Subject: Six-axis motion platform for seat test cells

We build test cells for car seats and fit each one to the seat maker's own hall. For these we need an electric six-axis motion platform that carries two front seats through ride and rattle tests. We expect to order about twelve a year. Water dummies sit in the seats; nobody rides.

The deck must carry 500 kg, counting seats, fixture and dummies. From mid travel, each motion alone, we need at least ±300 mm of heave, ±400 mm of surge and sway, ±15° of roll and pitch and ±20° of yaw. Heave must reach 500 mm/s and 5 m/s².

Parked, the machine has a floor area 3.3 m square. Its deck may then be 1.7 m high at most, to suit our loading stage. The floor is thick reinforced concrete that may be drilled, but the machine may weigh no more than 2.5 t.

Our fixtures need a deck of at least 1.9 by 1.5 m with M12 threads on a 100 mm grid. Please include a fixture for the two seats, 700 mm between centres. Each seat stands on two runners 340 mm apart, and each runner has two M10 screws 636 mm apart. We also need an M12 belt anchor outboard of each seat.

The halls are dusty, at 10 to 35 °C, and work two shifts. The supply is 400 V three-phase, 32 A. We provide the cabinet with drives and controller; it stands behind the machine, and all cables must unplug there. If power fails, the deck must stay where it is. An axis that runs to its end at full speed must not break anything. Greasing must not need the machine taken apart.

We aim for a price of 90,000 euros without the cabinet.

---

**What the deck asks of the drives**

I allow 1,000 kg of moving mass: the 500 kg payload and about as much again for the table. Accelerating upward at 5 m/s², that is 1,000 × 14.8 = 14.8 kN. At 500 mm/s the load takes 14.8 × 0.5 / 0.85 = 8.7 kW. Spinning up the motors at the same moment can more than double that, so the 32 A supply (22 kVA) may fall short.

**Six legs, and what else was possible**

| Choice | Taken | Alternative | Why it loses |
|---|---|---|---|
| Axes | six equal legs between base and table | slides and tilting frames, stacked | the lowest axis carries all the others, and six different drives are built 12 times a year instead of one leg 72 times; the price aim decides |
| Motor | in line with the screw | beside it, with a belt | saves leg length, but the deck is low enough without it, and the belt is one more wearing part |
| Screw lead | 20 mm | 10 mm | at 1,500 rpm a leg makes 250 mm/s, so heave reaches only 285 mm/s at the top |
| | | 40 mm | halves the thrust to 4.7 kN, little above the 3.3 kN of a centred load |
| Table | aluminium | steel | the 12 and 15 mm skins weigh 270 kg in aluminium and 786 kg in steel, which takes the machine past 2.5 t |

The joints stand in pairs, the lower pairs 1,305 mm from the centre and the upper ones 995 mm. A parked leg is 1,455 mm long between its crosses and stands 48.5° above the floor. Heave of ±300 mm uses 495 mm of stroke, so I take 550 mm, with 5 mm spare at each end.

**Thrust, speed and holding**

- Needed: parked, a leg carries 14.8 / 6 / sin 48.5° = 3.3 kN on average, or 12 N m at the screw. Table and seats lie about 0.2 m ahead of the joints' centre, so a front leg carries more, an estimated 4.6 kN or 17 N m. Spinning up rotor and screw (about 0.01 kg m²) takes another 12 N m.
- Given: the motor is rated at 35 N m. At 85% efficiency that is 35 × 2π × 0.85 / 0.02 = 9.3 kN; the 87 N m peak gives 23.2 kN.
- Speed: 1,500 rpm × 20 mm = 500 mm/s. Fully extended, where heave asks most of a leg, 500 mm/s of heave needs 438 mm/s.
- Holding: a ball screw runs back under load. At rest a front leg's 3 kN or so puts 10 N m on the screw, against a spring-applied brake of 50 N m.
- Buckling: a 63/48 mm rod as long as the whole 2,005 mm leg would buckle at about 264 kN. The screw inside is loaded over 610 mm at most and, even with a 34 mm core, stands about 365 kN.

**Thrust through the motor**

The lower joint bolts to the motor's rear plate, so the leg's thrust passes through the motor housing. Four tie rods clamp the housing between two plates. At 35 N m each holds an estimated 11 kN or more, 44 kN together, against 23.2 kN of peak pull. The aluminium housing grows when warm and tightens them further, so the nuts get no more than that.

The stator is shrunk in by 0.2 mm. From 20 to 100 °C the housing outgrows it by 11 × 10⁻⁶ × 160 × 80 = 0.14 mm, which leaves 0.06 mm.

A disc coupling takes almost no offset. Motor flange and bearing housing therefore meet on a close 96 mm register, each half true to its own bearing seat.

**Joints that swing, and one that twists**

Each end has a cardan joint, ±35° below and ±45° above. Two cardan joints leave the leg one freedom short, so a drum under the upper joint holds a two-way thrust bearing that lets the rod turn.

At peak thrust each cross journal takes 11.6 kN; its needle cup is rated at 65 kN static. The journal bends with 11.6 kN × 18 mm over a 28 mm section with an 8 mm grease way: 98 MPa. Even doubled by the notch at its root, that is a third of the steel's core yield of about 590 MPa.

**Keeping the nut still, and stopping it**

Two bronze blocks on the piston run in ways in the barrel and keep the nut from turning. Limit switches trip 2.5 mm past each end of the stroke. Behind them stand polyurethane buffers, 48 and 36 mm long. A leg at full speed holds an estimated 165 J, most of it in the rotor.

**A table with a keel**

The edge tubes are only 100 mm deep. Three posts and a triangle of tubes 537 mm lower turn the table into a truss. The posts have 10 mm walls because struts are welded to the middle of their faces.

Welding moves things. The pads are therefore reamed after the frame is welded, and each joint block is welded on its dowels. The six seats are then measured and the controller takes their true places. Each upper pilot recess is drawn out 3 mm, so the table can come straight down onto all six inclined joints.

**Pieces at twelve machines a year**

| Pieces | Material | Process and what it asks |
|---|---|---|
| Yokes (288 a year), brackets | ductile iron | sand cast with draft, then milled; a yoke turned and milled from bar would start as a 16.6 kg blank, which the price aim rules out |
| Crosses | 16MnCr5 | sawn, turned, case hardened, ground |
| Motor housings | aluminium 6063 | extruded, so flutes and grooves come free; bored |
| Rear plates, motor flanges, terminal boxes | aluminium 6061 | milled; on plates and flanges, bearing seat and spigot in one set-up |
| Bearing housings, twist drums | aluminium 6061 | turned; seat, thread and pilot in one chucking |
| Tie rods | 42CrMo4 | turned, hardened and tempered, zinc plated |
| Barrels | S355 tube | turned, honed, ways broached |
| Rods | C45 tube | turned, ground, hard chromed |
| Bushes, wear rings, guide blocks | phosphor bronze | turned or milled |
| Table tubes, skins | aluminium 6061 | sawn or laser-cut, MIG welded; deck panels screwed on |
| Base, seat fixture | S235 | laser-cut, welded; the base in two halves to fit the laser |

Bought: stators and rotors, brakes, encoders, ball screws, bearings, couplings, needle cups, switches, connectors, seats and one dummy.

**Cables**

Each leg has a power cable and a signal cable. They leave the terminal box downward, hang in a slack loop, pass a clamp on the base and plug into a panel at the rear. None goes to the deck.

**Building and greasing it**

Eighteen M20 anchors hold the base to the floor. Each leg is built and run on the bench, then slung from its lugs and barrel and bolted to its bracket. The table follows by crane, then deck, fixture and seats. Nipples serve the crosses, both thrust bearings, the guide ways and the rod bush. The nut's grease port lies under a plug when the leg is parked.

**Check against the brief**

| Target | Verdict |
|---|---|
| 500 kg payload | met with the deck level and the seats in their fixture: an estimated 4.6 kN on a front leg against 9.3 kN rated; tilted and further off-centre loads to be tested |
| Heave ±300 mm | met, ±330 mm |
| Surge, sway ±400 mm | met, ±450 mm |
| Roll, pitch ±15° | met, ±20° and ±19° |
| Yaw ±20° | met, ±26° |
| 500 mm/s heave | met, 570 mm/s at the slowest place |
| 5 m/s² | met by calculation: about 29 of 35 N m on the front legs |
| 3.3 m square | met, about 2.95 × 2.67 m with cable loops |
| Deck height 1.7 m | met, 1,542 mm |
| 2.5 t | met, 2,050 kg estimated |
| Deck size and grid | met, 2,120 × 1,750 mm, M12 at 100 mm |
| Seat spacing and screws | met, seats 700 mm apart, runners 340 mm, M10 screws 636 mm |
| Belt anchors | met, a hole for an M12 bolt and nut in a plate outboard of each seat; a standard nut beneath would overlap a square-cornered stand by 3 mm, so the stand's top corner is cut back by 14 mm |
| 400 V, 32 A | met for steady heave at 500 mm/s, 9.8 × 0.5 / 0.85 = 5.8 kW; full acceleration at full speed takes about 20 kW before losses in motors and drives, which with the power factor can pass 22 kVA. The controller must then limit acceleration at speed, or the cabinet's drives must store energy for the peak; to be worked out with the buyer and tested |
| Cables unplug at the rear | met; only the building's earth conductor is bolted on |
| Holds on power failure | met at rest, 50 against 10 N m; stopping from full speed to be tested |
| Full-speed end stop | to be tested |
| Dust, 10 to 35 °C, two shifts | to be tested; the life of ball screws and bearings is still to be calculated from the ride and rattle loads |
| Greasing without dismantling | met |
| 90,000 euros | not costed, which must be done from quotes before release; equal legs, direct drive, cast yokes and sawn tube serve it |

Trade-offs I accept:
- All motions share one stroke, so the full figures do not combine.
- A barrel's ways are broached square to its own ring, so the two can only be replaced as a pair.
- The tie nuts must never be tightened beyond 35 N m.
One risk I do not accept: fatigue at the strut welds is still to be proved. If they crack, the table can give way and drop seats and dummies, so the welds must be proved under the ride and rattle loads before release.

design.py (build123d, millimetres) builds the pieces and their assembly, and ends with product, the parts list, where each made piece names the folder of its shop programs. Its other words: bodies: what moves as one, the first standing still; joins: how the copies of a body hold; joints: a tree, each at 0 in the pose drawn; stops: copies that meet at the end of a range; loops: pins that close a linkage; couples: gears, screws, belts and cables; cables: drawn only; order: each copy with the way it comes from, and how far; show: about six seconds of the product at work; stands: false if it is held, hung or bolted down; mounted: what a wall, door or bench holds; carries: the load of its use; yearly: how many are made in a year; spec: the ratings, loads, sizes and flows of such a product; drives: what moves each axis; tools: tool points with their payload; tolerances: datums, sizes and fits that matter, by piece. Part 1 of 4:

FILE: design.py
"""Six-axis electric motion platform: six in-line servo cylinders carry a welded aluminium table with two car seats."""
import functools
import math
from bisect import bisect
from collections import namedtuple
from itertools import accumulate

from build123d import *


# ---------------------------------------------------------------- hexapod
FOOT_R, FOOT_HALF, FOOT_Z = 1305, 135, 175      # lower joints: radius of a pair, half its spacing, height
HEAD_R, HEAD_HALF = 995, 125                    # upper joints
CLOSED, STROKE, RESERVE = 1455, 550, 5          # a leg between its crosses, parked
LEAD = 20                                       # ball screw 40 x 20
MOTOR_NM, MOTOR_PEAK_NM, MOTOR_RPM, EFFICIENCY = 35, 87, 1500, 0.85
ROLL = 22                                       # each leg is turned about itself, its terminal box outward
FOOT_SWING, HEAD_SWING = 35, 45                 # each way, about either axis of a cross; the strokes set the limit, the yokes would meet at 57
STATIONS = (0, 120, 240)
FIT, WIDE_FIT = 0.04, 0.12                      # play of a spigot, and of one over 50 across, off the shaft
LEAD_IN = 0.8

# ---------------------------------------------------------------- base
BASE_T, BASE_EDGE, BASE_CORNER = 20, 880, 1440  # from the centre to an edge and to a cut corner
ANCHOR_W, ANCHOR_L = 300, 120
ANCHOR_HOLES = [(s * x, y) for x, y in ((124, 54), (58, 92)) for s in (-1, 1)]
SIDE_ANCHORS = [(s * 255, -60) for s in (-1, 1)]   # through the base itself, on either side of a bracket
WEDGE_PLAN, BRACKET_H = [(78, -56), (194, 54), (156, 98), (116, 116)], 142     # right half; y points outward
BRACKET_FOOT_T, BRACKET_SPOT, BRACKET_WALL, DRAFT = 22, 2, 34, 2
BRACKET_FOOT = [(95, -114), (200, -62), (200, 72), (84, 182)]
BRACKET_BOLTS = [(s * x, y) for x, y in ((55, -92), (168, -42), (48, 160)) for s in (-1, 1)]
BRACKET_DOWELS = [(s * 112, -88) for s in (-1, 1)]
DOWEL_D = 12
PANEL_W, PANEL_H, PANEL_T = 280, 140, 5         # connector panel behind the rear bracket
PANEL_SCREWS = (-100, 0, 100)
SOCKET_XS, POWER_Z, SIGNAL_Z = [44 * k - 110 for k in range(6)], 80, 118
SOCKET_IN, PLUG_FROM, PLUG_TO = 24, 12, 72      # inward from the panel's outer face
POWER_D, SIGNAL_D = 15, 9.5                     # a leg's two cables
EARTH_STUD = (120, 42)                          # for the building's bonding conductor
CLAMP_BORE, CLAMP_T, CLAMP_W, CLAMP_REACH = 25, 1.5, 15, 24   # a lined P-clip grips each leg's two cables on the base
CLAMP_PLACES = {"front": (-740, 325, 60), "side": (-1120, -285, 25), "rear": (-150, 1080, 150)}   # on the left: x, y and the cables' heading

# ---------------------------------------------------------------- cardan joints
YOKE_H, YOKE_D, YOKE_T, YOKE_SPOT_Z, YOKE_SPOT_D = 88, 150, 14, 11, 24
PILOT_D, PILOT_H, PILOT_DEPTH, PILOT_PLAY = 80, 3, 3.5, 0.2
EAR_R, EAR_IN, EAR_OUT, EAR_ROOT, NECK = 29, 43, 68, 35, 47
YOKE_BOLT_R, YOKE_BOLT_ANGLES = 62, (-38, 0, 38, 142, 180, 218)
CROSS_HUB, CROSS_ARM, JOURNAL_D, CROSS_WAY = 36, 54, 28, 8    # the ways take grease from the nipple to all four cups
ROOT_D, ROOT_TO = 34, 26                                      # a journal's tapered root
CUP_D, CUP_FROM, CUP_TO = 42, 34, 59.7                        # cardan series 42 x 119.4: C0 65 kN a cup, against 11.6 at peak thrust
CUP_SEAT = CUP_D - 0.03                                       # P7
CIRCLIP_D, CIRCLIP_T, CIRCLIP_GROOVE = 44.5, 1.75, 1.85       # DIN 472 for a 42 bore
THREAD_SHIFT, THREAD_SWING, THREAD_PIVOT = 12, 27, 48         # a cross leaves its yoke pushed aside and swung about this place in the ear

# ---------------------------------------------------------------- motor; heights along the leg, from the lower cross
REAR_W, REAR_T, REAR_R = 180, 30, 18
MOTOR_Z, MOTOR_W, MOTOR_L = YOKE_H + REAR_T, 176, 250
FLUTE, FLUTE_R, RIB_AT = 60, 12, 30
MOTOR_BORE, STATOR_D, SPIGOT_H, UNDERCUT = 154, 160, 4, 10   # the stator's seat ends in an undercut
FLANGE_Z, FLANGE_W, FLANGE_T, FLANGE_R = MOTOR_Z + MOTOR_L, 200, 32, 16
TIE_AT, TIE_D, TIE_THREAD, TIE_UNDER = 74, 14, 20, 8   # tempered rods; their nuts get 35 N m and no more, for the warm housing tightens them
SHRINK = 0.2                                    # the stator goes into the heated housing; at 100 C 0.06 of it is left, which holds 300 N m
SHAFT_BORE, SHAFT_RACE, SHAFT_BEARING_W, WAVE_T = 25, 52, 15, 1.5   # bearing 6205, tight on the shaft and sliding in its seat
RACE_LAND, BALL_CIRCLE, BALL_D = 33.6, 39, 7.9
REAR_BEARING_Z, FRONT_BEARING_Z, WEB = 125, 319, 3
REAR_BOSS_D, FRONT_BOSS_D = 116, 96
BRAKE_Z, BRAKE_D, BRAKE_L, BRAKE_PILOT, HUB_BORE = 137, 130, 44, 62, 30
BRAKE_BOLT_R, BRAKE_BOLT_ANGLES, BRAKE_SINK = 50, (-25, 25, 155, 205), 10  # from under the yoke
ENCODER_Z, ENCODER_D, ENCODER_L, ENCODER_ROOM = 94, 58, 24, 74      # outside the rear bearing, behind the yoke
TETHER_Z, TETHER_T, TETHER_R, STUB_Z, STUB_D = 120, 0.5, 33, 106, 12   # its spring arm, and the shaft's end that it rides on
ENCODER_WAY_R, ENCODER_WAY_D, ENCODER_WAY_Z, ENCODER_SLOT = 40, 14, 104, 10   # its lead's way round the bearing and under the brake
STACK_Z, STACK_L, WINDING_L, ROTOR_D, ROTOR_BORE = 202, 110, 18, 98, 45
DRIVE_D, SHAFT_END_Z, SCREW_END_Z = 24, 362, 368
COUPLING_Z, COUPLING_D, COUPLING_L, COUPLING_ROOM = 338, 68, 54, 76
CLAMP_X, CLAMP_IN, ACCESS_D, ACCESS_TAP = 22, 7.5, 10, 18             # its clamp screws, and the plugged holes for their key
KEY_W, KEY_H, KEY_L, KEY_SUNK = 8, 7, 18, 4     # DIN 6885 A
BRAKE_KEY_Z, MOTOR_KEY_Z, SCREW_KEY_Z = 160, 350.5, 380.5
LUG_Z, LUG_Y, LUG_T, LUG_SCREWS, LUG_EYE = 232, 46, 6, (-20, 20), 42
PLATE_Z, PLATE_Y, PLATE_SIZE = 172, -2, (48, 76, 0.8)

# ---------------------------------------------------------------- cylinder
HOUSING_Z, HOUSING_D, HOUSING_L, HOUSING_BOLT_R = FLANGE_Z + FLANGE_T, 176, 135, 64
HOUSING_PILOT_D, HOUSING_PILOT_L, HOUSING_FIT = 96, 6, 0.02   # a close register: it lines the screw up with the motor for the disc coupling
THRUST_BORE, THRUST_D, THRUST_W, THRUST_Z = 30, 62, 15, 438   # a pair of 60 degree bearings under this shoulder
RETAINER_D, RETAINER_L, FINE, RETAINER_PINS = 70, 14, 1.5, 60
LOCKNUT_D, LOCKNUT_L = 45, 12
CELL_L = 2 * THRUST_W + RETAINER_L
SCREW_D, SCREW_TOP_Z, TIP_D, TIP_L, TIP_CAP = 40, 1150, 25, 18, 8
TIP_WASHER = (24, 8.4, 2)                       # ISO 7093
NUT_Z, NUT_FLANGE_D, NUT_FLANGE_T, NUT_D, NUT_L = 498, 93, 14, 63, 79   # DIN 69051-5 nut
NUT_BOLT_R, NUT_BOLT_ANGLES = 39, (-45, -15, 15, 45, 135, 165, 195, 225)   # that standard's eight holes, from its grease port
NUT_TURN, NUT_PLUG_D = 25, 10                   # parked, the port lies under a plug in the housing, so far round from the switch
PISTON_Z, PISTON_D, PISTON_L = NUT_Z + NUT_FLANGE_T, 94, 87
WEAR_BORE, WEAR_L, WEAR_PLAY = 90, 30, 0.5      # the ring has end play in its seat, so the nut's flange bears on the piston
GUIDE_Z, GUIDE_W, GUIDE_L, GUIDE_FROM, GUIDE_TO = 566, 16, 44, 41, 50.5   # two blocks share the nut's torque: 2.9 MPa at rated thrust
GREASE_Z, GREASE_W, GREASE_DEPTH = 592, 6, 2    # at the greasing stroke of 34 this groove joins the barrel's nipple to both guide ways
BARREL_Z, BARREL_TOP_Z, BARREL_D, BARREL_BORE = PISTON_Z, 1190, 115, 95
BARREL_SPIGOT, BARREL_THREAD, COARSE, RELIEF = 108, 112, 2, 4
RING_Z, RING_D, RING_FLATS, RING_L = HOUSING_Z + HOUSING_L, 156, 128, 40
RING_BOLT_R, RING_BOLT_ANGLES = 68, [45 + 90 * k + s for k in range(4) for s in (-11, 11)]
COLLAR_Z, COLLAR_D, COLLAR_TOP_Z, COLLAR_THREAD_Z = 1113, 128, 1256, 1140
COLLAR_FLANGE_Z, COLLAR_FLANGE_D, COLLAR_FLANGE_T, COLLAR_BOSS_D = 1226, 146, 22, 100
BUSH_D, BUSH_L, WIPER_L = 73, 40, 7
BUSH_GROOVE_W, BUSH_GROOVE_DEPTH, BUSH_HOLE = 4, 1.2, 3   # a grease groove outside and one inside, joined by two holes
ROD_D, ROD_BORE, ROD_THREAD, ROD_THREAD_L, ROD_TOP_Z = 63, 48, 60, 20, 1290
ROD_Z = PISTON_Z + PISTON_L - ROD_THREAD_L
PLUG_THREAD, PLUG_THREAD_L, PLUG_COLLAR, PLUG_FLATS = 52, 28, 10, 55
# At 500 mm/s a leg holds 165 J. Unbraked, the lower buffer (95 Shore A) takes that in 22 of its 38 of free travel and the upper in 12 of its 18, at under 29 kN.
BUFFER_Z = THRUST_Z + 7
LOW_BUFFER = (63, 43, NUT_Z - RESERVE - BUFFER_Z)   # outside, bore, length
TOP_BUFFER = (94, 78, BARREL_TOP_Z - PISTON_Z - PISTON_L - STROKE - RESERVE)   # it bulges toward the rod
DRUM_Z, DRUM_D, DRUM_FLOOR = 1302, 165, 10
DRUM_L = CLOSED - YOKE_H - DRUM_Z
TWIST_Z = DRUM_Z + DRUM_FLOOR
TRIP_PAST = RESERVE / 2                         # each limit switch trips so far past its end of the stroke, before the buffer is met
LOW_SWITCH_Z, TOP_SWITCH_Z, SWITCH_L, SWITCH_GAP = NUT_Z - TRIP_PAST, 1238, 62, 1.5   # the gap is set by the jam nut
TRIP_W, TRIP_DEPTH = 18, 2                      # groove in the rod that trips the upper switch
TRIP_Z = TOP_SWITCH_Z - STROKE - TRIP_PAST      # its upper edge
NIPPLE_D = 8                                    # M8 x 1
HOUSING_NIPPLE_Z, BARREL_NIPPLE_Z, COLLAR_NIPPLE_Z, DRUM_NIPPLE_Z = THRUST_Z - THRUST_W, 626, BARREL_TOP_Z + BUSH_L / 2, TWIST_Z + THRUST_W
HOUSING_NIPPLE_TURN, COLLAR_NIPPLE_TURN = 30, -105   # from the leg's upper side
BREATHER_Z, BREATHER_D, BREATHER_L = 470, 16, 10   # the rod pumps 1.7 litres a stroke
VENT_Z, VENT_D = NUT_Z + NUT_L, 4               # vents the rod
LEAD_AT, TIE_ZS = (13, 59), (780, 960)          # the upper switch's lead on the barrel, and its ties

# ---------------------------------------------------------------- terminal box; x across, y along the leg, z off the motor
BOX_Z, BOX_W, BOX_L, BOX_H, BOX_WALL, BOX_R, BOX_IN_R, LID_T = 195, 110, 146, 66, 6, 6, 18, 3
BOX_SCREWS = [(x, y) for x in (-40, 40) for y in (-45, 45)]
LID_SCREWS = [(x, y) for x in (-47, 47) for y in (-65, 65)]
GASKET_T, GASKET_GAP = 1.5, 1.2                 # under the box and under its lid: as cut, and as squeezed
LEAD_HOLE_Y, LEAD_HOLE_D = -25, 24
EARTH_AT = (40, -14)
GLANDS, GLAND_H = {25: 22, 16: -10, 12: -34}, 36          # thread: place along the lower wall
BOARD_Y, BOARD_W, BOARD_L, BOARD_T, BOSS_H = 38, 64, 40, 1.6, 5
BOARD_HOLES = [(x, y) for x in (-26, 26) for y in (-11, 11)]
BOARD_PLUGS = {"J1": (-10, 0), "J2": (-11, -13), "J3": (11, -13),   # drive, limits, thermal switch
               "J4": (12, 0), "J5": (-8, 13)}                       # encoder, and on to the drive
TERMINAL_Y, TERMINAL_SCREWS, TERMINAL_POLES = 2, (-30, 30), (-20, -10, 0, 10, 20)   # the brake's pair, then U, V and W
SPLITTER_Y, SPLITTER_H = -12, 40
COVER_FROM, COVER_STEP, COVER_TO, COVER_W, COVER_H, COVER_LOW, COVER_BRIM, COVER_T = 88, 168, 245, 62, 36, 14, 22, 2
COVER_SCREWS = [(x, 128) for x in (-44, 44)]

# ---------------------------------------------------------------- table
TABLE_W, TABLE_FRONT, TABLE_BACK, BEAM_Z = 2120, -1090, 660, 1415
BEAM_W, BEAM_H, WALL, TUBE_R = 140, 100, 5, 6
TOP_T, DECK_T, DECK_SEAM, DECK_SINK_D, GRID = 12, 15, 470, 18, 100
DECK_Z = BEAM_Z + BEAM_H + TOP_T + DECK_T
LIFT_HOLES, LIFT_HOLE_D = (-975, 0, 975), 40
STITCHES, STITCH_PITCH, STITCH_GAP = 20, 103, 65
POST_R, KEEL_Z, KEEL_W = TABLE_BACK - BEAM_W / 2, 878, 60
POST_WALL = 10                                  # the struts stand in the middle of a post's faces, which must not flex at their welds
JOIST_W, STRUT_W, STRUT_H, STRUT_FOOT_Z, STRUT_REACH, PIPE_D = 100, 80, 100, 1010, 600, 90
CORNER_PIPE, SIDE_PIPE = (955, 972, -1000), (1105, 990, -310)          # height on the post; x and y under the beam
BLOCK_W, BLOCK_L, BLOCK_H = 260, 165, 128
RUN_OUT = 3                                     # a block's pilot recess is drawn out downhill, so the table comes straight down on all six
PAD_W, PAD_L, PAD_T = 290, 180, 15              # a doubler between each block and the tubes
BLOCK_DOWELS, BLOCK_DOWEL_D, BLOCK_DOWEL_L, PAD_DOWEL_DEPTH = [(0, y) for y in (-60, 60)], 8, 20, 8
DECK_SCREW_YS = (-1050, -650, -150, 250, 550)
CENTRE_SCREWS = [(x, y) for x in (-350, 350) for y in DECK_SCREW_YS[::2]]
WING_SCREWS = [(x, y) for x in (550, 850) for y in DECK_SCREW_YS[::2]]

# ---------------------------------------------------------------- seat fixture and seats
FIXTURE_W, FIXTURE_FRONT, FIXTURE_BACK, FLOOR_T, STEEL_T = 1520, -735, 235, 6, 10
WALL_YS, WALL_H = (-600, 140), 152
TOWER_W, TOWER_H, TOWER_RIB_X = 224, 312, 68
EAR_FROM, EAR_TO, EAR_H, SIDE_RIB_X = 652, 745, 222, 682
LOW_GUSSET_X, GUSSET_L = 195, 110
FIXTURE_SCREWS = [(x, y) for x in (-600, -300, 300, 600) for y in (-700, 200)]
BEARER_W, BEARER_T = 60, 15
STAND_X, STAND_Y, STAND_H, STAND_TOP = 630, -400, 255, (98, 90)
STAND_RELIEF = (14, 28)                         # width and height cut off a stand's top corner, for the nut under the belt anchor
SEAT_X, SEAT_Y, RUNNER_X, RUNNER_BOLTS = 350, -520, 170, (-16, 620)
SEAT_Z = DECK_Z + FLOOR_T + WALL_H
RUNNER_H, PAN_H, PAN_L, RECLINE = 42, 120, 600, 14
CUSHION_Z, CUSHION_L = RUNNER_H + PAN_H, 470
HEADREST_POSTS, HEADREST_AT = 66, (646, 600)    # along the back; left seat, right seat

# ---------------------------------------------------------------- standard parts
PITCH = {3: 0.5, 4: 0.7, 5: 0.8, 6: 1, 8: 1.25, 10: 1.5, 12: 1.75, 16: 2, 20: 2.5}
CLEAR = {3: 3.2, 4: 4.5, 5: 5.5, 6: 6.6, 8: 9, 10: 11, 12: 13.5, 16: 17.5, 20: 22}
CAP_HEAD = {3: (5.5, 2.5), 4: (7, 3), 5: (8.5, 4), 6: (10, 5), 8: (13, 6), 10: (16, 8), 12: (18, 10)}   # head, key
HEXAGON = {8: (13, 5.3, 6.8), 10: (16, 6.4, 8.4), 12: (18, 7.5, 10.8), 16: (24, 10, 14.8), 20: (30, 12.5, 18)}   # flats, head, nut
TAP_DEPTH = {3: 8, 4: 11, 5: 13, 6: 14, 8: 18, 10: 22, 12: 24}
UP = (Align.CENTER, Align.CENTER, Align.MIN)
DOWN = (Align.CENTER, Align.CENTER, Align.MAX)
FLIP = Rot(180, 0, 0)
X, Y, Z = Vector(1, 0, 0), Vector(0, 1, 0), Vector(0, 0, 1)


def polar(r, angles):
    return [(r * math.cos(math.radians(a)), r * math.sin(math.radians(a))) for a in angles]


def lifted(points, z):
    return [(x, y, z) for x, y in points]


def pattern(points, z, turn=Pos(), frame=Pos()):
    return [frame * Pos(x, y, z) * turn for x, y in points]


def radial(r, z):
    """A place on the leg's upper side, its z pointing outward."""
    return Pos(0, r, z) * Rot(-90, 0, 0)


def spot(place, x=0, y=0, z=0):
    return (place * Pos(x, y, z)).position


def way(place, x=0, y=0, z=0):
    return spot(place, x, y, z) - place.position


YOKE_BOLTS = polar(YOKE_BOLT_R, YOKE_BOLT_ANGLES)
CROSSED_BOLTS = [(y, x) for x, y in YOKE_BOLTS]
TIES = [(x, y) for x in (-TIE_AT, TIE_AT) for y in (-TIE_AT, TIE_AT)]
BRAKE_BOLTS = polar(BRAKE_BOLT_R, BRAKE_BOLT_ANGLES)
ENCODER_BOLTS = polar(TETHER_R, (0, 180))
HOUSING_BOLTS = polar(HOUSING_BOLT_R, range(30, 360, 60))
NUT_BOLTS = polar(NUT_BOLT_R, [90 + NUT_TURN + a for a in NUT_BOLT_ANGLES])
RING_BOLTS = polar(RING_BOLT_R, RING_BOLT_ANGLES)


def leg_ends(turn, side, head_z):
    return spot(Rot(0, 0, turn + 60 * side), -side * FOOT_HALF, -FOOT_R, FOOT_Z), spot(Rot(0, 0, turn), side * HEAD_HALF, -HEAD_R, head_z)


def leg_place(foot, head):
    """z runs up the leg, x is level, y is the upper side."""
    return Plane(foot, x_dir=Z.cross(head - foot), z_dir=head - foot).location


SPAN = (leg_ends(0, 1, FOOT_Z)[1] - leg_ends(0, 1, FOOT_Z)[0]).length
HEAD_Z = FOOT_Z + math.sqrt(CLOSED ** 2 - SPAN ** 2)
# Legs 1 to 6: front left, front right, right, rear right, rear left, left.
HEADS = [leg_place(*leg_ends(turn, side, HEAD_Z)) for turn in STATIONS for side in (-1, 1)]   # the drum and the upper joint stand square
LEGS = [head * Rot(0, 0, ROLL * (-1) ** k) for k, head in enumerate(HEADS)]
YOKE_SEATS = [Pos(0, 0, z) * side for z in (0, CLOSED) for side in (Pos(0, 0, -YOKE_H), Pos(0, 0, YOKE_H) * FLIP * Rot(0, 0, 90))]
YOKES = [place * seat for leg, head in zip(LEGS, HEADS) for place, seat in zip((leg, leg, head, head), YOKE_SEATS)]
PINS = [Pos(0, 0, YOKE_H) * Rot(turn, 0, 0) for turn in (-90, 90)]
CROSSES = [place for leg, head in zip(LEGS, HEADS) for place in (leg, head * Pos(0, 0, CLOSED))]
BRACKETS = [Rot(0, 0, turn) * Pos(0, FOOT_R, BASE_T) for turn in STATIONS]
BRACKET_SEATS = [BRACKETS[0].inverse() * LEGS[k] * YOKE_SEATS[0] for k in (3, 4)]
ANCHORS = [Rot(0, 0, turn) * Pos(0, BASE_CORNER, 0) for turn in STATIONS]
PANEL = Pos(0, BASE_CORNER + ANCHOR_L + PANEL_T, 0) * Rot(90, 0, 0)
CLAMPS = [Pos(-side * x, y, BASE_T) * Rot(0, 0, heading if side < 0 else -heading) for side, where in
          ((-1, "front"), (1, "front"), (1, "side"), (-1, "rear"), (1, "rear"), (-1, "side")) for x, y, heading in [CLAMP_PLACES[where]]]   # leg by leg; the cables run along x
BLOCKS = [Rot(0, 0, turn) * Pos(0, TABLE_FRONT + BLOCK_L / 2, BEAM_Z - PAD_T) for turn in STATIONS]
BLOCK_SEATS = [BLOCKS[0].inverse() * HEADS[k] * YOKE_SEATS[3] for k in (0, 1)]
MOTOR_FACE = Plane((0, MOTOR_W / 2, BOX_Z), x_dir=-X, z_dir=Y).location
BOX = MOTOR_FACE * Pos(0, 0, GASKET_GAP)
LID = BOX * Pos(0, 0, BOX_H + GASKET_GAP)
BOX_END = Pos(0, -BOX_L / 2, GLAND_H) * Rot(90, 0, 0)
SPLITTER = Pos(-BOX_W / 2, SPLITTER_Y, SPLITTER_H) * Rot(0, -90, 0)
LUGS = [Plane((s * MOTOR_W / 2, LUG_Y, LUG_Z), x_dir=-s * Z, z_dir=s * X).location for s in (-1, 1)]
SWITCHES = [radial(NUT_FLANGE_D / 2 + SWITCH_GAP + SWITCH_L, LOW_SWITCH_Z), radial(ROD_D / 2 + SWITCH_GAP + SWITCH_L, TOP_SWITCH_Z)]
NIPPLES = [Rot(0, 0, HOUSING_NIPPLE_TURN) * radial(HOUSING_D / 2, HOUSING_NIPPLE_Z), radial(BARREL_D / 2, BARREL_NIPPLE_Z),
           Rot(0, 0, COLLAR_NIPPLE_TURN) * radial(COLLAR_D / 2, COLLAR_NIPPLE_Z), radial(DRUM_D / 2, DRUM_NIPPLE_Z)]
NUT_PORT, NUT_PLUG = (Rot(0, 0, NUT_TURN) * radial(d / 2, NUT_Z + NUT_FLANGE_T / 2) for d in (NUT_FLANGE_D, HOUSING_D))
SWITCH_NUTS = [radial(HOUSING_D / 2, LOW_SWITCH_Z), radial(COLLAR_FLANGE_D / 2, TOP_SWITCH_Z)]
CLAMP_ZS = (COUPLING_Z + CLAMP_IN, COUPLING_Z + COUPLING_L - CLAMP_IN)
ACCESS = [Pos(CLAMP_X, 0) * radial(w / 2, z) for w, z in zip((MOTOR_W, FLANGE_W), CLAMP_ZS)]
BREATHER = Rot(0, 0, 90) * radial(HOUSING_D / 2, BREATHER_Z)
CELLS = [Pos(0, 0, THRUST_Z) * FLIP, Pos(0, 0, TWIST_Z)]      # z runs from the shoulder through the bearing pair
KEYS = [radial(d / 2 - KEY_SUNK, z) for d, z in ((HUB_BORE, BRAKE_KEY_Z), (DRIVE_D, MOTOR_KEY_Z), (DRIVE_D, SCREW_KEY_Z))]
GUIDES = [Rot(0, 0, turn) * radial(GUIDE_FROM, GUIDE_Z) for turn in (-90, 90)]
BUSH_HOLES = [Rot(0, 0, turn) * radial(BUSH_D / 2, BUSH_L / 2) for turn in (0, 180)]
SEATS = [Pos(s * SEAT_X, SEAT_Y, SEAT_Z) for s in (-1, 1)]
BACK = Plane((0, CUSHION_L + 45, CUSHION_Z - 40), x_dir=way(Rot(-RECLINE, 0, 0), z=1), z_dir=way(Rot(-RECLINE, 0, 0), y=1))


# ================================================================ sketches and cutters
def half_section(steps):
    """Half of a turned piece, from (diameter, z) corners; a third number is that corner's chamfer."""
    corners, points = [Vector(s[0] / 2, s[1]) for s in steps], []
    for k, (step, here) in enumerate(zip(steps, corners)):
        beside = (corners[k - 1], corners[(k + 1) % len(steps)])
        points += [here + (other - here).normalized() * step[2] for other in beside] if len(step) > 2 else [here]
    return Plane.XZ * Face(Wire.make_polygon(points))


def drill_depth(d, depth):
    return depth + 2 * PITCH[d]


def drilled(d, depth):
    """A blind hole under its place, with the drill's point."""
    return Solid.revolve(half_section([(0, 1), (d, 1), (d, -depth), (0, -depth - 0.3 * d)]), 360, Axis.Z)


def tapped(d, depth=None):
    """A blind tapped hole under its place."""
    depth, core = depth or TAP_DEPTH[d], round(d - PITCH[d] + 0.01, 1)
    deep = drill_depth(d, depth)
    return Solid.revolve(half_section([(0, 1), (d, 1), (d, -depth), (core, -depth), (core, -deep), (0, -deep - 0.3 * core)]), 360, Axis.Z)


def port(d, pitch, depth, length):
    """A thread of that depth under its place, and its core hole on through the wall."""
    return Solid.revolve(half_section([(0, 1), (d, 1), (d, -depth), (d - pitch, -depth), (d - pitch, -length), (0, -length)]), 360, Axis.Z)


def grease_way(wall):
    return port(NIPPLE_D, 1, 8, wall + 1)


def bearing_cell(z, sense):
    """Bore corners for a thrust bearing pair and its retainer, from the open side to the shoulder at z."""
    seat = 2 * THRUST_W - 2
    return [(RETAINER_D, z + sense * CELL_L), (RETAINER_D, z + sense * (seat + RELIEF)), (RETAINER_D + 1, z + sense * (seat + RELIEF)),
            (RETAINER_D + 1, z + sense * seat), (THRUST_D, z + sense * seat, LEAD_IN), (THRUST_D, z), (THRUST_D - 10, z), (THRUST_D - 10, z - sense * 2),
            (SCREW_D + 2, z - sense * 2)]


@functools.cache
def sleeve(outside, bore, length, edge=0.0):
    with BuildPart() as piece:
        Cylinder(outside / 2, length, align=UP)
        Hole(bore / 2)
        if edge:
            chamfer(piece.edges().filter_by(GeomType.CIRCLE), edge)
    return piece.part


def flat_piece(outline, thickness, holes=(), corner=0):
    """A laser-cut plate; holes are (diameter, places)."""
    with BuildPart() as piece:
        with BuildSketch() as blank:
            Polygon(*outline, align=None)
            if corner:
                fillet(blank.vertices(), corner)
            for d, places in holes:
                with Locations(*places):
                    Circle(d / 2, mode=Mode.SUBTRACT)
        extrude(amount=thickness)
    return piece.part


def oblong(x0, x1, y0, y1):
    return [(x0, y0), (x1, y0), (x1, y1), (x0, y1)]


def both_sides(half):
    """An outline that is symmetric about y, from its right half going up."""
    return [*half, *[(-x, y) for x, y in reversed(half)]]


# ================================================================ base
BASE_CORNERS = [tuple(spot(Rot(0, 0, turn), s * (2 * BASE_EDGE - BASE_CORNER) * math.tan(math.radians(30)), BASE_CORNER))[:2] for turn in STATIONS for s in (1, -1)]
BASE_TAPS = [p for place in BRACKETS for x, y in BRACKET_BOLTS if FOOT_R + y < BASE_CORNER and (p := tuple(spot(place, x, y))[:2])[0] > 0]
BASE_DOWELS = [p for place in BRACKETS for x, y in BRACKET_DOWELS if (p := tuple(spot(place, x, y))[:2])[0] > 0]
BASE_ANCHORS = [p for place in BRACKETS for x, y in SIDE_ANCHORS if (p := tuple(spot(place, x, y))[:2])[0] > 0]
CLAMP_FEET = [clamp * Pos(0, CLAMP_REACH) for clamp in CLAMPS]
CLAMP_TAPS = [tuple(foot.position)[:2] for foot in CLAMP_FEET if foot.position.X > 0]
BASE_OUTLINE = [(0, -BASE_EDGE), BASE_CORNERS[4], BASE_CORNERS[5], BASE_CORNERS[0], (0, BASE_CORNER)]
ANCHOR_TAPS = [(x, FOOT_R + y - BASE_CORNER) for x, y in BRACKET_BOLTS if FOOT_R + y > BASE_CORNER]


def make_base_half():
    """Two halves, one turned over, are butt welded: the whole plate is wider than the laser's table"""
    return flat_piece(BASE_OUTLINE, BASE_T, [(16, BASE_TAPS), (DOWEL_D, BASE_DOWELS), (CLEAR[20], BASE_ANCHORS), (6, CLAMP_TAPS)])


def make_anchor_plate():
    with BuildPart() as plate:
        add(flat_piece(oblong(-ANCHOR_W / 2, ANCHOR_W / 2, 0, ANCHOR_L), BASE_T, [(CLEAR[20], ANCHOR_HOLES), (16, ANCHOR_TAPS)], 5))
        with Locations(*[Pos(x, ANCHOR_L, BASE_T / 2) * Rot(-90, 0, 0) for x in PANEL_SCREWS]):
            add(tapped(6), mode=Mode.SUBTRACT)
    return plate.part


def bracket_room(low):
    """The cored hollow under the wedge, from that height up"""
    with BuildPart() as room:
        with BuildSketch() as mouth:
            Polygon(*both_sides(WEDGE_PLAN), align=None)
            offset(amount=-BRACKET_WALL, kind=Kind.INTERSECTION)
            fillet(mouth.vertices(), 15)
        extrude(mouth.sketch, BRACKET_H - BRACKET_WALL, taper=2 * DRAFT)
        for seat in BRACKET_SEATS:
            split(bisect_by=Plane(seat).offset(-BRACKET_WALL), keep=Keep.BOTTOM)
        fillet([e for e in room.edges() if min((e @ 0).Z, (e @ 1).Z) > 1], 5)
        extrude(mouth.sketch, low, taper=DRAFT)
    return room.part


def bracket_casting(stock=0):
    """The wedge on its foot, with stock on the sole and on both seats."""
    with BuildPart() as casting:
        with BuildSketch(Plane.XY.offset(BRACKET_FOOT_T)) as wedge:
            Polygon(*both_sides(WEDGE_PLAN), align=None)
            fillet(wedge.vertices(), 12)
        extrude(amount=BRACKET_H - BRACKET_FOOT_T, taper=DRAFT)
        for seat in BRACKET_SEATS:
            split(bisect_by=Plane(seat).offset(stock), keep=Keep.BOTTOM)
        with BuildSketch(Plane.XY.offset(-stock)) as foot:
            Polygon(*both_sides(BRACKET_FOOT), align=None)
            fillet(foot.vertices(), 25)
            offset(amount=stock * math.tan(math.radians(DRAFT)))
        extrude(amount=BRACKET_FOOT_T + stock, taper=DRAFT)
        fillet(casting.faces().filter_by(Plane.XY).sort_by(Axis.Z)[1].inner_wires()[0].edges(), 4)
    return casting.part


def pilot_outline(run_out):
    return Pos(run_out / 2, 0) * SlotCenterToCenter(run_out, PILOT_D, mode=Mode.PRIVATE) if run_out else Circle(PILOT_D / 2, mode=Mode.PRIVATE)


def yoke_seat(places, run_out=0):
    """The cutters for a yoke's pilot and screws."""
    with BuildPart() as recess:
        with BuildSketch() as outline:
            add(pilot_outline(run_out))
        extrude(amount=-PILOT_DEPTH)
        extrude(Pos(0, 0, -LEAD_IN) * outline.sketch, LEAD_IN + 1, taper=-45)
    cutters = [recess.part, *[Pos(x, y) * tapped(10) for x, y in YOKE_BOLTS]]
    return [place * cutter for place in places for cutter in cutters]


def make_bracket():
    with BuildPart() as bracket:
        add(bracket_casting())
        add(bracket_room(-1), mode=Mode.SUBTRACT)
        add(yoke_seat(BRACKET_SEATS), mode=Mode.SUBTRACT)
        with Locations(*lifted(BRACKET_BOLTS, BRACKET_FOOT_T)):
            CounterBoreHole(CLEAR[16] / 2, 16, BRACKET_SPOT)
        with Locations(*BRACKET_DOWELS):
            Hole(DOWEL_D / 2)
    return bracket.part


def make_connector_panel():
    return flat_piece(oblong(-PANEL_W / 2, PANEL_W / 2, 1, PANEL_H), PANEL_T, [
        (CLEAR[6], [(x, BASE_T / 2) for x in PANEL_SCREWS]), (25, [(x, POWER_Z) for x in SOCKET_XS]), (20, [(x, SIGNAL_Z) for x in SOCKET_XS]), (8, [EARTH_STUD])], 6)


# ================================================================ cardan joints
def yoke_casting(stock=0):
    """Flange and fork, parted at x = 0."""
    slope = math.tan(math.radians(1.2)) * YOKE_D / 2
    sole = -PILOT_H - stock if stock else 0
    with BuildPart() as fork:
        with BuildSketch(Plane.YZ) as arms:
            Polygon(*both_sides([(NECK + 8, 4), (NECK + 8, YOKE_T - 0.2), (NECK, YOKE_T - 0.2), (NECK, 24), (EAR_OUT + 2.5, 60), (EAR_OUT + 2.5, YOKE_H + 40), (EAR_IN, YOKE_H + 40), (EAR_IN, 46), (17, 16)]), align=None)
            fillet([v for v in arms.vertices() if YOKE_T < v.Y < YOKE_H], 16)
            fillet([v for v in arms.vertices() if v.Y < YOKE_T and abs(v.X) < NECK + 1], 4)
        extrude(amount=EAR_ROOT + 2, taper=DRAFT)
        mirror(about=Plane.YZ)
        with BuildSketch(Plane.XZ):
            with Locations((0, YOKE_H)):
                Circle(EAR_R)
            Polygon((-EAR_ROOT, 0), (EAR_ROOT, 0), (EAR_R - 4, 56), (EAR_R - 2, YOKE_H), (2 - EAR_R, YOKE_H), (4 - EAR_R, 56), align=None)
        extrude(amount=YOKE_D, both=True, mode=Mode.INTERSECT)
    with BuildPart() as casting:
        with BuildSketch(Plane.XZ):
            under = slope * bool(stock)
            Polygon((-YOKE_D / 2, sole), (0, sole - under), (YOKE_D / 2, sole), (YOKE_D / 2, YOKE_T - slope), (0, YOKE_T), (-YOKE_D / 2, YOKE_T - slope), align=None)
        extrude(amount=YOKE_D, both=True)
        Cylinder(YOKE_D / 2, 4 * YOKE_T, mode=Mode.INTERSECT)
        add(fork.part)
    return casting.part


def make_yoke():
    groove = CUP_TO + CIRCLIP_T
    bore = half_section([(0, 0), (CUP_SEAT, 0), (CUP_SEAT, groove - CIRCLIP_GROOVE), (CIRCLIP_D, groove - CIRCLIP_GROOVE), (CIRCLIP_D, groove), (CUP_SEAT, groove), (CUP_SEAT, EAR_OUT, LEAD_IN),
                         (2 * EAR_R + 22, EAR_OUT), (2 * EAR_R + 22, YOKE_D), (0, YOKE_D)])
    with BuildPart() as yoke:
        add(yoke_casting())
        Cylinder((PILOT_D - PILOT_PLAY) / 2, PILOT_H, align=DOWN)
        with Locations(*PINS):
            add(Solid.revolve(bore, 360, Axis.Z), mode=Mode.SUBTRACT)
        with Locations(*lifted(YOKE_BOLTS, YOKE_T)):
            CounterBoreHole(CLEAR[10] / 2, YOKE_SPOT_D / 2, YOKE_T - YOKE_SPOT_Z, YOKE_T + 1)
    return yoke.part


JOURNAL = [(ROOT_D, CROSS_HUB / 2), (JOURNAL_D - 0.02, ROOT_TO), (JOURNAL_D - 0.02, CROSS_ARM - LEAD_IN), (JOURNAL_D - 0.02 - 2 * LEAD_IN, CROSS_ARM)]


def make_cross():
    arm = Solid.revolve(half_section([(0, CROSS_HUB / 2), *JOURNAL, (0, CROSS_ARM)]), 360, Axis.Z)
    with BuildPart() as cross:
        Box(CROSS_HUB, CROSS_HUB, CROSS_HUB)
        with PolarLocations(0, 4), Locations(Rot(0, 90, 0)):
            add(arm)
        with Locations(Rot(90, 0, 0), Rot(0, 90, 0)):
            Hole(CROSS_WAY / 2)
        with Locations((0, 0, CROSS_HUB / 2)):
            add(grease_way(CROSS_HUB / 2 - 3), mode=Mode.SUBTRACT)
    return cross.part


def make_needle_cup():
    """A closed, solid cup with a full row of rollers, a seal at its mouth and a thrust washer on its floor."""
    floor = CROSS_ARM + 0.02
    with BuildPart() as cup:
        revolve(half_section([(JOURNAL_D + 0.02, CUP_FROM, 0.5), (CUP_D, CUP_FROM, 1), (CUP_D, CUP_TO, 0.5), (0, CUP_TO), (0, floor), (JOURNAL_D + 0.02, floor)]), Axis.Z)
    return cup.part


def make_circlip():
    """Picked by thickness, so that the cups leave the cross no end play."""
    outside = CIRCLIP_D / 2 - 0.02
    with BuildPart() as clip:
        with BuildSketch(Plane.XY.offset(CUP_TO)):
            Circle(outside)
            with Locations((0, 1)):
                Circle(outside - 3, mode=Mode.SUBTRACT)
            with Locations(*polar(outside - 4.2, (68, 112))):
                Circle(3.4)
                Circle(1.25, mode=Mode.SUBTRACT)
            Rectangle(8, CIRCLIP_D, align=(Align.CENTER, Align.MIN), mode=Mode.SUBTRACT)
        extrude(amount=CIRCLIP_T)
    return clip.part


# ================================================================ motor; each piece stands at its height on the leg
SPIGOT_Z, HUB_Z, BRAKE_TOP_Z = MOTOR_Z + SPIGOT_H, REAR_BEARING_Z + SHAFT_BEARING_W, BRAKE_Z + BRAKE_L


def make_rear_plate():
    pocket, pilot = REAR_BEARING_Z - WAVE_T, BRAKE_PILOT - WIDE_FIT
    with BuildPart() as plate:
        with BuildSketch(Plane.XY.offset(YOKE_H)):
            RectangleRounded(REAR_W, REAR_W, REAR_R)
        extrude(amount=REAR_T)
        revolve(half_section([(0, MOTOR_Z), (STATOR_D - WIDE_FIT, MOTOR_Z), (STATOR_D - WIDE_FIT, SPIGOT_Z, LEAD_IN), (REAR_BOSS_D, SPIGOT_Z), (REAR_BOSS_D, BRAKE_Z), (pilot, BRAKE_Z),
                              (pilot, HUB_Z, LEAD_IN), (0, HUB_Z)]), Axis.Z)
        revolve(half_section([(0, YOKE_H), (ENCODER_ROOM, YOKE_H), (ENCODER_ROOM, TETHER_Z), (SHAFT_RACE - 12, TETHER_Z), (SHAFT_RACE - 12, pocket), (SHAFT_RACE, pocket), (SHAFT_RACE, HUB_Z - LEAD_IN),
                              (SHAFT_RACE + 2 * LEAD_IN, HUB_Z), (0, HUB_Z)]), Axis.Z, mode=Mode.SUBTRACT)
        add(yoke_seat([YOKE_SEATS[1]]), mode=Mode.SUBTRACT)
        with Locations(*pattern(BRAKE_BOLTS, YOKE_H, FLIP)):
            CounterBoreHole(CLEAR[6] / 2, 5.5, BRAKE_SINK)
        with Locations(*pattern(ENCODER_BOLTS, TETHER_Z, FLIP)):
            add(tapped(3), mode=Mode.SUBTRACT)
        with Locations((0, ENCODER_WAY_R, BRAKE_Z)):
            Hole(ENCODER_WAY_D / 2, BRAKE_Z - ENCODER_WAY_Z)
            Box(ENCODER_WAY_D, REAR_BOSS_D / 2, ENCODER_SLOT, align=(Align.CENTER, Align.MIN, Align.MAX), mode=Mode.SUBTRACT)
        with Locations(*TIES):
            Hole(6, MOTOR_Z)
    return plate.part


def motor_profile():
    """The extrusion: a square with a flute for each tie rod and two grooves a side."""
    with BuildSketch() as profile:
        Rectangle(MOTOR_W, MOTOR_W)
        with GridLocations(MOTOR_W + FLUTE * 2, MOTOR_W + FLUTE * 2, 2, 2):
            RectangleRounded(MOTOR_W, MOTOR_W, FLUTE_R, mode=Mode.SUBTRACT)
        with GridLocations(2 * RIB_AT, MOTOR_W, 2, 2), Locations((0, 0)):
            Circle(2, mode=Mode.SUBTRACT)
        with GridLocations(MOTOR_W, 2 * RIB_AT, 2, 2):
            Circle(2, mode=Mode.SUBTRACT)
        Circle(MOTOR_BORE / 2, mode=Mode.SUBTRACT)
    return profile.sketch


MOTOR_TAPS = [(5, MOTOR_FACE * Pos(x, y)) for x, y in [*BOX_SCREWS, *COVER_SCREWS, EARTH_AT]] + [(6, lug * Pos(x, 0)) for lug in LUGS for x in LUG_SCREWS]
LEAD_HOLE = MOTOR_FACE * Pos(0, LEAD_HOLE_Y)


def make_motor_housing():
    mouth = STATOR_D + 2 * LEAD_IN
    with BuildPart() as housing:
        extrude(Pos(0, 0, MOTOR_Z) * motor_profile(), MOTOR_L)
        revolve(half_section([(0, STACK_Z), (STATOR_D + 0.6, STACK_Z), (STATOR_D + 0.6, STACK_Z + UNDERCUT), (STATOR_D, STACK_Z + UNDERCUT), (STATOR_D, FLANGE_Z - LEAD_IN),
                              (mouth, FLANGE_Z), (0, FLANGE_Z)]), Axis.Z, mode=Mode.SUBTRACT)
        revolve(half_section([(0, MOTOR_Z), (mouth, MOTOR_Z), (STATOR_D, MOTOR_Z + LEAD_IN), (STATOR_D, SPIGOT_Z + 1), (0, SPIGOT_Z + 1)]), Axis.Z, mode=Mode.SUBTRACT)
        add([place * tapped(d, 2 * d) for d, place in MOTOR_TAPS], mode=Mode.SUBTRACT)
        with Locations(LEAD_HOLE):
            Hole(LEAD_HOLE_D / 2, 20)
        with Locations(ACCESS[0]):
            Hole(ACCESS_D / 2, 20)
    return housing.part


FLANGE_SPIGOT_Z, FLANGE_POCKET_Z, FLANGE_SINK = FLANGE_Z - SPIGOT_H, FRONT_BEARING_Z + SHAFT_BEARING_W, 12
FRONT_BOSS_Z = FRONT_BEARING_Z - 1


def make_motor_flange():
    """Its boss reaches into the winding; the wave washer holds the front bearing against the boss's web."""
    room, seat = FLANGE_POCKET_Z + WEB, HOUSING_Z - HOUSING_PILOT_L - 0.5
    with BuildPart() as flange:
        with BuildSketch(Plane.XY.offset(FLANGE_Z)):
            RectangleRounded(FLANGE_W, FLANGE_W, FLANGE_R)
        extrude(amount=FLANGE_T)
        revolve(half_section([(0, FRONT_BOSS_Z), (FRONT_BOSS_D, FRONT_BOSS_Z, LEAD_IN), (FRONT_BOSS_D, FLANGE_SPIGOT_Z), (STATOR_D - WIDE_FIT, FLANGE_SPIGOT_Z, LEAD_IN), (STATOR_D - WIDE_FIT, FLANGE_Z),
                              (0, FLANGE_Z)]), Axis.Z)
        revolve(half_section([(0, FRONT_BOSS_Z), (SHAFT_RACE + 2 * LEAD_IN, FRONT_BOSS_Z), (SHAFT_RACE, FRONT_BOSS_Z + LEAD_IN), (SHAFT_RACE, FLANGE_POCKET_Z), (SHAFT_RACE - 10, FLANGE_POCKET_Z),
                              (SHAFT_RACE - 10, room), (COUPLING_ROOM, room), (COUPLING_ROOM, seat), (HOUSING_PILOT_D, seat), (HOUSING_PILOT_D, HOUSING_Z - LEAD_IN),
                              (HOUSING_PILOT_D + 2 * LEAD_IN, HOUSING_Z), (0, HOUSING_Z)]), Axis.Z, mode=Mode.SUBTRACT)
        with Locations(*pattern(HOUSING_BOLTS, FLANGE_SPIGOT_Z, FLIP)):
            CounterBoreHole(CLEAR[10] / 2, 9, FLANGE_SINK)
        with Locations(*lifted(TIES, HOUSING_Z)):
            Hole(TIE_D / 2 + 0.25)
        with Locations(ACCESS[0]):
            Hole((ACCESS_D - PITCH[ACCESS_D]) / 2, MOTOR_W / 2 - CLAMP_X)
        add(ACCESS[1] * port(ACCESS_D, PITCH[ACCESS_D], ACCESS_TAP, FLANGE_W / 2 - CLAMP_X), mode=Mode.SUBTRACT)
    return flange.part


TIE_FROM, TIE_TO = YOKE_H - TIE_UNDER, HOUSING_Z + 19


def make_tie_rod():
    neck = TIE_TO - TIE_THREAD - 4
    with BuildPart() as rod:
        revolve(half_section([(0, TIE_FROM), (12, TIE_FROM, 1.2), (12, MOTOR_Z - 3), (9.4, MOTOR_Z - 3), (9.4, MOTOR_Z), (TIE_D, MOTOR_Z), (TIE_D, neck),
                              (9.4, neck), (9.4, neck + 3), (12, neck + 3), (12, TIE_TO, 1.2), (0, TIE_TO)]), Axis.Z)
    return rod.part


KEYWAY_W = KEY_W - 0.03                         # P9


def keyway(width=KEYWAY_W):
    """Its floor on z = 0, its length along y."""
    with BuildPart() as cutter:
        with BuildSketch():
            SlotOverall(KEY_L, width, rotation=90)
        extrude(amount=KEY_H)
    return cutter.part


def make_rotor_shaft():
    top = STACK_Z + STACK_L
    with BuildPart() as shaft:
        revolve(half_section([(0, STUB_Z), (STUB_D - 0.02, STUB_Z, LEAD_IN), (STUB_D - 0.02, REAR_BEARING_Z - 1), (SHAFT_BORE + 0.01, REAR_BEARING_Z - 1, LEAD_IN), (SHAFT_BORE + 0.01, HUB_Z),
                              (HUB_BORE - 0.02, HUB_Z, 0.3), (HUB_BORE - 0.02, BRAKE_TOP_Z), (ROTOR_BORE - FIT, BRAKE_TOP_Z, LEAD_IN), (ROTOR_BORE - FIT, top), (ROTOR_BORE + 7, top, 0.5),
                              (ROTOR_BORE + 7, top + 4, 0.5), (32, top + 4), (32, FRONT_BEARING_Z, 0.3), (SHAFT_BORE + 0.01, FRONT_BEARING_Z), (SHAFT_BORE + 0.01, FLANGE_POCKET_Z),
                              (DRIVE_D - 0.02, FLANGE_POCKET_Z + 2), (DRIVE_D - 0.02, SHAFT_END_Z, LEAD_IN), (0, SHAFT_END_Z)]), Axis.Z)
        with Locations(*KEYS[:2]):
            add(keyway(), mode=Mode.SUBTRACT)
        with Locations(Pos(0, 0, STUB_Z) * FLIP):
            add(tapped(5), mode=Mode.SUBTRACT)
    return shaft.part


def make_bearing_inner():
    """A deep groove bearing's inner ring, with its raceway."""
    with BuildPart() as ring:
        add(sleeve(RACE_LAND, SHAFT_BORE, SHAFT_BEARING_W, 0.3))
        with Locations((0, 0, SHAFT_BEARING_W / 2)):
            Torus(BALL_CIRCLE / 2, BALL_D / 2 + 0.05, mode=Mode.SUBTRACT)
    return ring.part


def make_bearing_outer():
    """Its outer ring; the seals and the row of balls, which holds the rings together, are drawn as one with it"""
    with BuildPart() as ring:
        add(sleeve(SHAFT_RACE, RACE_LAND + 0.6, SHAFT_BEARING_W, 0.3))
        with Locations((0, 0, SHAFT_BEARING_W / 2)):
            Torus(BALL_CIRCLE / 2, BALL_D / 2)
    return ring.part


def make_stator():
    low, high = STACK_Z, STACK_Z + STACK_L
    with BuildPart() as stator:
        revolve(half_section([(ROTOR_D + 2, low), (ROTOR_D + 8, low), (ROTOR_D + 8, low - WINDING_L, 5), (MOTOR_BORE - 4, low - WINDING_L, 5), (MOTOR_BORE - 4, low), (STATOR_D + SHRINK, low, 0.5),
                              (STATOR_D + SHRINK, high), (MOTOR_BORE - 4, high), (MOTOR_BORE - 4, high + WINDING_L, 5), (ROTOR_D + 8, high + WINDING_L, 5), (ROTOR_D + 8, high), (ROTOR_D + 2, high)]), Axis.Z)
    return stator.part


def make_brake():
    with BuildPart() as brake:
        revolve(half_section([(47, HUB_Z + 1), (BRAKE_PILOT, HUB_Z + 1), (BRAKE_PILOT, BRAKE_Z), (BRAKE_D, BRAKE_Z), (BRAKE_D, BRAKE_TOP_Z - 14), (BRAKE_D - 14, BRAKE_TOP_Z - 14),
                              (BRAKE_D - 14, BRAKE_TOP_Z - 6), (BRAKE_D, BRAKE_TOP_Z - 6), (BRAKE_D, BRAKE_TOP_Z, 2), (47, BRAKE_TOP_Z)]), Axis.Z)
        with Locations(*pattern(BRAKE_BOLTS, BRAKE_Z, FLIP)):
            add(tapped(6), mode=Mode.SUBTRACT)
    return brake.part


def keyed_hub(steps, bore):
    with BuildPart() as hub:
        revolve(half_section(steps), Axis.Z)
        with BuildSketch():
            Rectangle(KEY_W + FIT, bore / 2 + KEY_H - KEY_SUNK + 0.3, align=(Align.CENTER, Align.MIN))
        extrude(amount=CLOSED, mode=Mode.SUBTRACT)
    return hub.part


def make_brake_hub():
    return keyed_hub([(HUB_BORE, HUB_Z), (33, HUB_Z), (33, HUB_Z + 1), (46, HUB_Z + 1), (46, BRAKE_TOP_Z), (HUB_BORE, BRAKE_TOP_Z, LEAD_IN)], HUB_BORE)


def make_encoder():
    """It rides on its own bearings on the hub; a leaf spring arm keeps it from turning and lets it follow the shaft."""
    top, leaf = ENCODER_Z + ENCODER_L, TETHER_Z - TETHER_T
    with BuildPart() as encoder:
        revolve(half_section([(21, ENCODER_Z), (ENCODER_D, ENCODER_Z, 1), (ENCODER_D, top), (34, top), (34, leaf), (21, leaf)]), Axis.Z)
        with BuildSketch(Plane.XY.offset(leaf)):
            SlotCenterToCenter(2 * TETHER_R, 7)
            Circle(17)
            Circle(10.5, mode=Mode.SUBTRACT)
            with Locations(*ENCODER_BOLTS):
                Circle(CLEAR[3] / 2, mode=Mode.SUBTRACT)
        extrude(amount=TETHER_T)
    return encoder.part


ENCODER_HUB_Z = STUB_Z - 6


def make_encoder_hub():
    """A blind hollow shaft; the central screw draws its floor tight on the shaft's end."""
    with BuildPart() as hub:
        revolve(half_section([(CLEAR[5], ENCODER_HUB_Z), (20, ENCODER_HUB_Z), (20, TETHER_Z), (STUB_D, TETHER_Z, 0.5), (STUB_D, STUB_Z), (CLEAR[5], STUB_Z)]), Axis.Z)
    return hub.part


def make_coupling():
    """A steel disc coupling with two keyed clamp hubs; both bores have a lead-in."""
    low, high = COUPLING_Z, COUPLING_Z + COUPLING_L
    with BuildPart() as coupling:
        add(keyed_hub([(DRIVE_D, low, 1), (COUPLING_D, low, 1), (COUPLING_D, SHAFT_END_Z), (COUPLING_D - 4, SHAFT_END_Z), (COUPLING_D - 4, SCREW_END_Z), (COUPLING_D, SCREW_END_Z),
                       (COUPLING_D, high, 1), (DRIVE_D, high, 1)], DRIVE_D))
        with Locations(*[Pos(CLAMP_X, 0) * radial(COUPLING_D / 2, z) for z in CLAMP_ZS]):
            Hole(5.5, 20)
    return coupling.part


def make_lifting_lug():
    return flat_piece(both_sides([(32, -10), (32, 14), (13, LUG_EYE + 20)]), LUG_T, [(20, [(0, LUG_EYE - 2)]), (CLEAR[6], [(x, 0) for x in LUG_SCREWS])], 6)


def make_rating_plate():
    w, h, t = PLATE_SIZE
    return flat_piece(oblong(-h / 2, h / 2, -w / 2, w / 2), t, corner=3)

# ================================================================ cylinder
def make_bearing_housing():
    pilot, foot, seat = HOUSING_PILOT_D - HOUSING_FIT, HOUSING_Z - HOUSING_PILOT_L, BARREL_Z - 0.5   # the barrel stands on its ring, clear of this seat
    with BuildPart() as housing:
        revolve(half_section([(pilot, foot, LEAD_IN), (pilot, HOUSING_Z), (HOUSING_D, HOUSING_Z, 1), (HOUSING_D, RING_Z, 7), (BARREL_SPIGOT, RING_Z, LEAD_IN), (BARREL_SPIGOT, seat),
                              (BARREL_BORE + 2, seat), (BARREL_BORE + 2, BUFFER_Z + 2), (LOW_BUFFER[0] + 0.2, BUFFER_Z + 2), (LOW_BUFFER[0] + 0.2, BUFFER_Z), (SCREW_D + 2, BUFFER_Z),
                              *bearing_cell(THRUST_Z, -1)[::-1]]), Axis.Z)
        with Locations(*[Pos(x, y, HOUSING_Z) * FLIP for x, y in HOUSING_BOLTS]):
            add(tapped(10), mode=Mode.SUBTRACT)
        with Locations(*lifted(RING_BOLTS, RING_Z)):
            add(tapped(8), mode=Mode.SUBTRACT)
        with Locations(SWITCH_NUTS[0]):
            Hole(6, 50)
        add(NUT_PLUG * port(NUT_PLUG_D, 1, 11, 45), mode=Mode.SUBTRACT)
        add(BREATHER * port(BREATHER_D, FINE, BREATHER_L + 3, 45), mode=Mode.SUBTRACT)
        add(NIPPLES[0] * grease_way((HOUSING_D - THRUST_D) / 2), mode=Mode.SUBTRACT)
    return housing.part


def make_retainer():
    with BuildPart() as retainer:
        revolve(half_section([(THRUST_D - 10, 0), (RETAINER_D, 0, 1.2), (RETAINER_D, RETAINER_L, 1.2), (THRUST_D - 10, RETAINER_L)]), Axis.Z)
        with Locations(*lifted(polar(RETAINER_PINS / 2, (0, 180)), RETAINER_L)):
            add(drilled(4, 6), mode=Mode.SUBTRACT)
    return retainer.part


def make_locknut():
    with BuildPart() as nut:
        revolve(half_section([(THRUST_BORE, 0), (LOCKNUT_D - 6, 0), (LOCKNUT_D, 2), (LOCKNUT_D, LOCKNUT_L), (THRUST_BORE, LOCKNUT_L)]), Axis.Z)
        with PolarLocations(LOCKNUT_D / 2, 4):
            Box(4, 5, LOCKNUT_L, align=UP, mode=Mode.SUBTRACT)
    return nut.part


def make_ball_screw():
    tip, race = SCREW_TOP_Z + TIP_L, THRUST_Z - 2 * THRUST_W + 1
    with BuildPart() as screw:
        revolve(half_section([(0, SCREW_END_Z), (DRIVE_D - 0.02, SCREW_END_Z, LEAD_IN), (DRIVE_D - 0.02, THRUST_Z - CELL_L), (THRUST_BORE, THRUST_Z - CELL_L, 1), (THRUST_BORE, race),
                              (THRUST_BORE + 0.01, race + 1), (THRUST_BORE + 0.01, THRUST_Z), (SCREW_D, THRUST_Z), (SCREW_D, SCREW_TOP_Z, 1), (TIP_D - FIT, SCREW_TOP_Z), (TIP_D - FIT, tip, LEAD_IN), (0, tip)]), Axis.Z)
        add(KEYS[2] * keyway(), mode=Mode.SUBTRACT)
        with Locations((0, 0, tip)):
            add(tapped(8), mode=Mode.SUBTRACT)
    return screw.part


def make_ball_nut():
    with BuildPart() as nut:
        revolve(half_section([(SCREW_D + 0.2, NUT_Z), (NUT_FLANGE_D, NUT_Z), (NUT_FLANGE_D, PISTON_Z), (NUT_D - WIDE_FIT, PISTON_Z), (NUT_D - WIDE_FIT, NUT_Z + NUT_L, 1), (SCREW_D + 0.2, NUT_Z + NUT_L)]), Axis.Z)
        with Locations(*lifted(NUT_BOLTS, PISTON_Z)):
            Hole(CLEAR[8] / 2, NUT_FLANGE_T)
        with Locations(NUT_PORT):                 # a flush funnel nipple, DIN 3405
            CounterSinkHole(1, 3, 8)
    return nut.part


def make_tip_support():
    tip, outside = SCREW_TOP_Z + TIP_L, ROD_BORE - 0.5
    with BuildPart() as support:
        revolve(half_section([(TIP_D, SCREW_TOP_Z + 1, 0.5), (outside, SCREW_TOP_Z + 1, 2), (outside, tip + TIP_CAP, 2), (CLEAR[8], tip + TIP_CAP), (CLEAR[8], tip), (TIP_D, tip)]), Axis.Z)
    return support.part


def make_guide_block(play=FIT):
    with BuildPart() as block:
        with BuildSketch():
            SlotOverall(GUIDE_L - play, GUIDE_W - play, rotation=90)
        extrude(amount=GUIDE_TO - GUIDE_FROM)
    return block.part


def make_piston():
    top, floor = PISTON_Z + PISTON_L, PISTON_D - 2 * GREASE_DEPTH
    low, high = GREASE_Z - GREASE_W / 2, GREASE_Z + GREASE_W / 2
    with BuildPart() as piston:
        revolve(half_section([(NUT_D, PISTON_Z, LEAD_IN), (WEAR_BORE - WIDE_FIT, PISTON_Z, LEAD_IN), (WEAR_BORE - WIDE_FIT, PISTON_Z + WEAR_L), (PISTON_D, PISTON_Z + WEAR_L), (PISTON_D, low),
                              (floor, low), (floor, high), (PISTON_D, high), (PISTON_D, top, 1), (ROD_THREAD, top), (ROD_THREAD, ROD_Z), (NUT_D, ROD_Z)]), Axis.Z)
        with Locations(*pattern(NUT_BOLTS, PISTON_Z, FLIP)):
            add(tapped(8, 14), mode=Mode.SUBTRACT)
        with Locations(*GUIDES):
            add(make_guide_block(0), mode=Mode.SUBTRACT)
        with Locations(radial(PISTON_D / 2, VENT_Z)):
            Hole(VENT_D / 2, 20)
    return piston.part


def make_wear_ring():
    """Bronze: a closed ring of plastic would outgrow its play in a warm barrel."""
    return sleeve(BARREL_BORE - WIDE_FIT, WEAR_BORE, WEAR_L - WEAR_PLAY, 0.5)


def make_rod():
    """From honed tube, ground from its bore, which the screw's tip support runs in."""
    outside, shoulder = ROD_D - 0.1, ROD_Z + ROD_THREAD_L
    socket = ROD_TOP_Z - PLUG_THREAD_L - 2
    with BuildPart() as rod:
        revolve(half_section([(ROD_BORE, ROD_Z, 1), (ROD_THREAD, ROD_Z, 1.5), (ROD_THREAD, shoulder - RELIEF), (ROD_THREAD - 3, shoulder - RELIEF), (ROD_THREAD - 3, shoulder), (outside, shoulder),
                              (outside, TRIP_Z - TRIP_W, LEAD_IN), (outside - 2 * TRIP_DEPTH, TRIP_Z - TRIP_W), (outside - 2 * TRIP_DEPTH, TRIP_Z), (outside, TRIP_Z, LEAD_IN),
                              (outside, ROD_TOP_Z, 1), (PLUG_THREAD, ROD_TOP_Z), (PLUG_THREAD, socket), (PLUG_THREAD + 0.6, socket), (PLUG_THREAD + 0.6, socket - RELIEF), (ROD_BORE, socket - RELIEF)]), Axis.Z)
    return rod.part
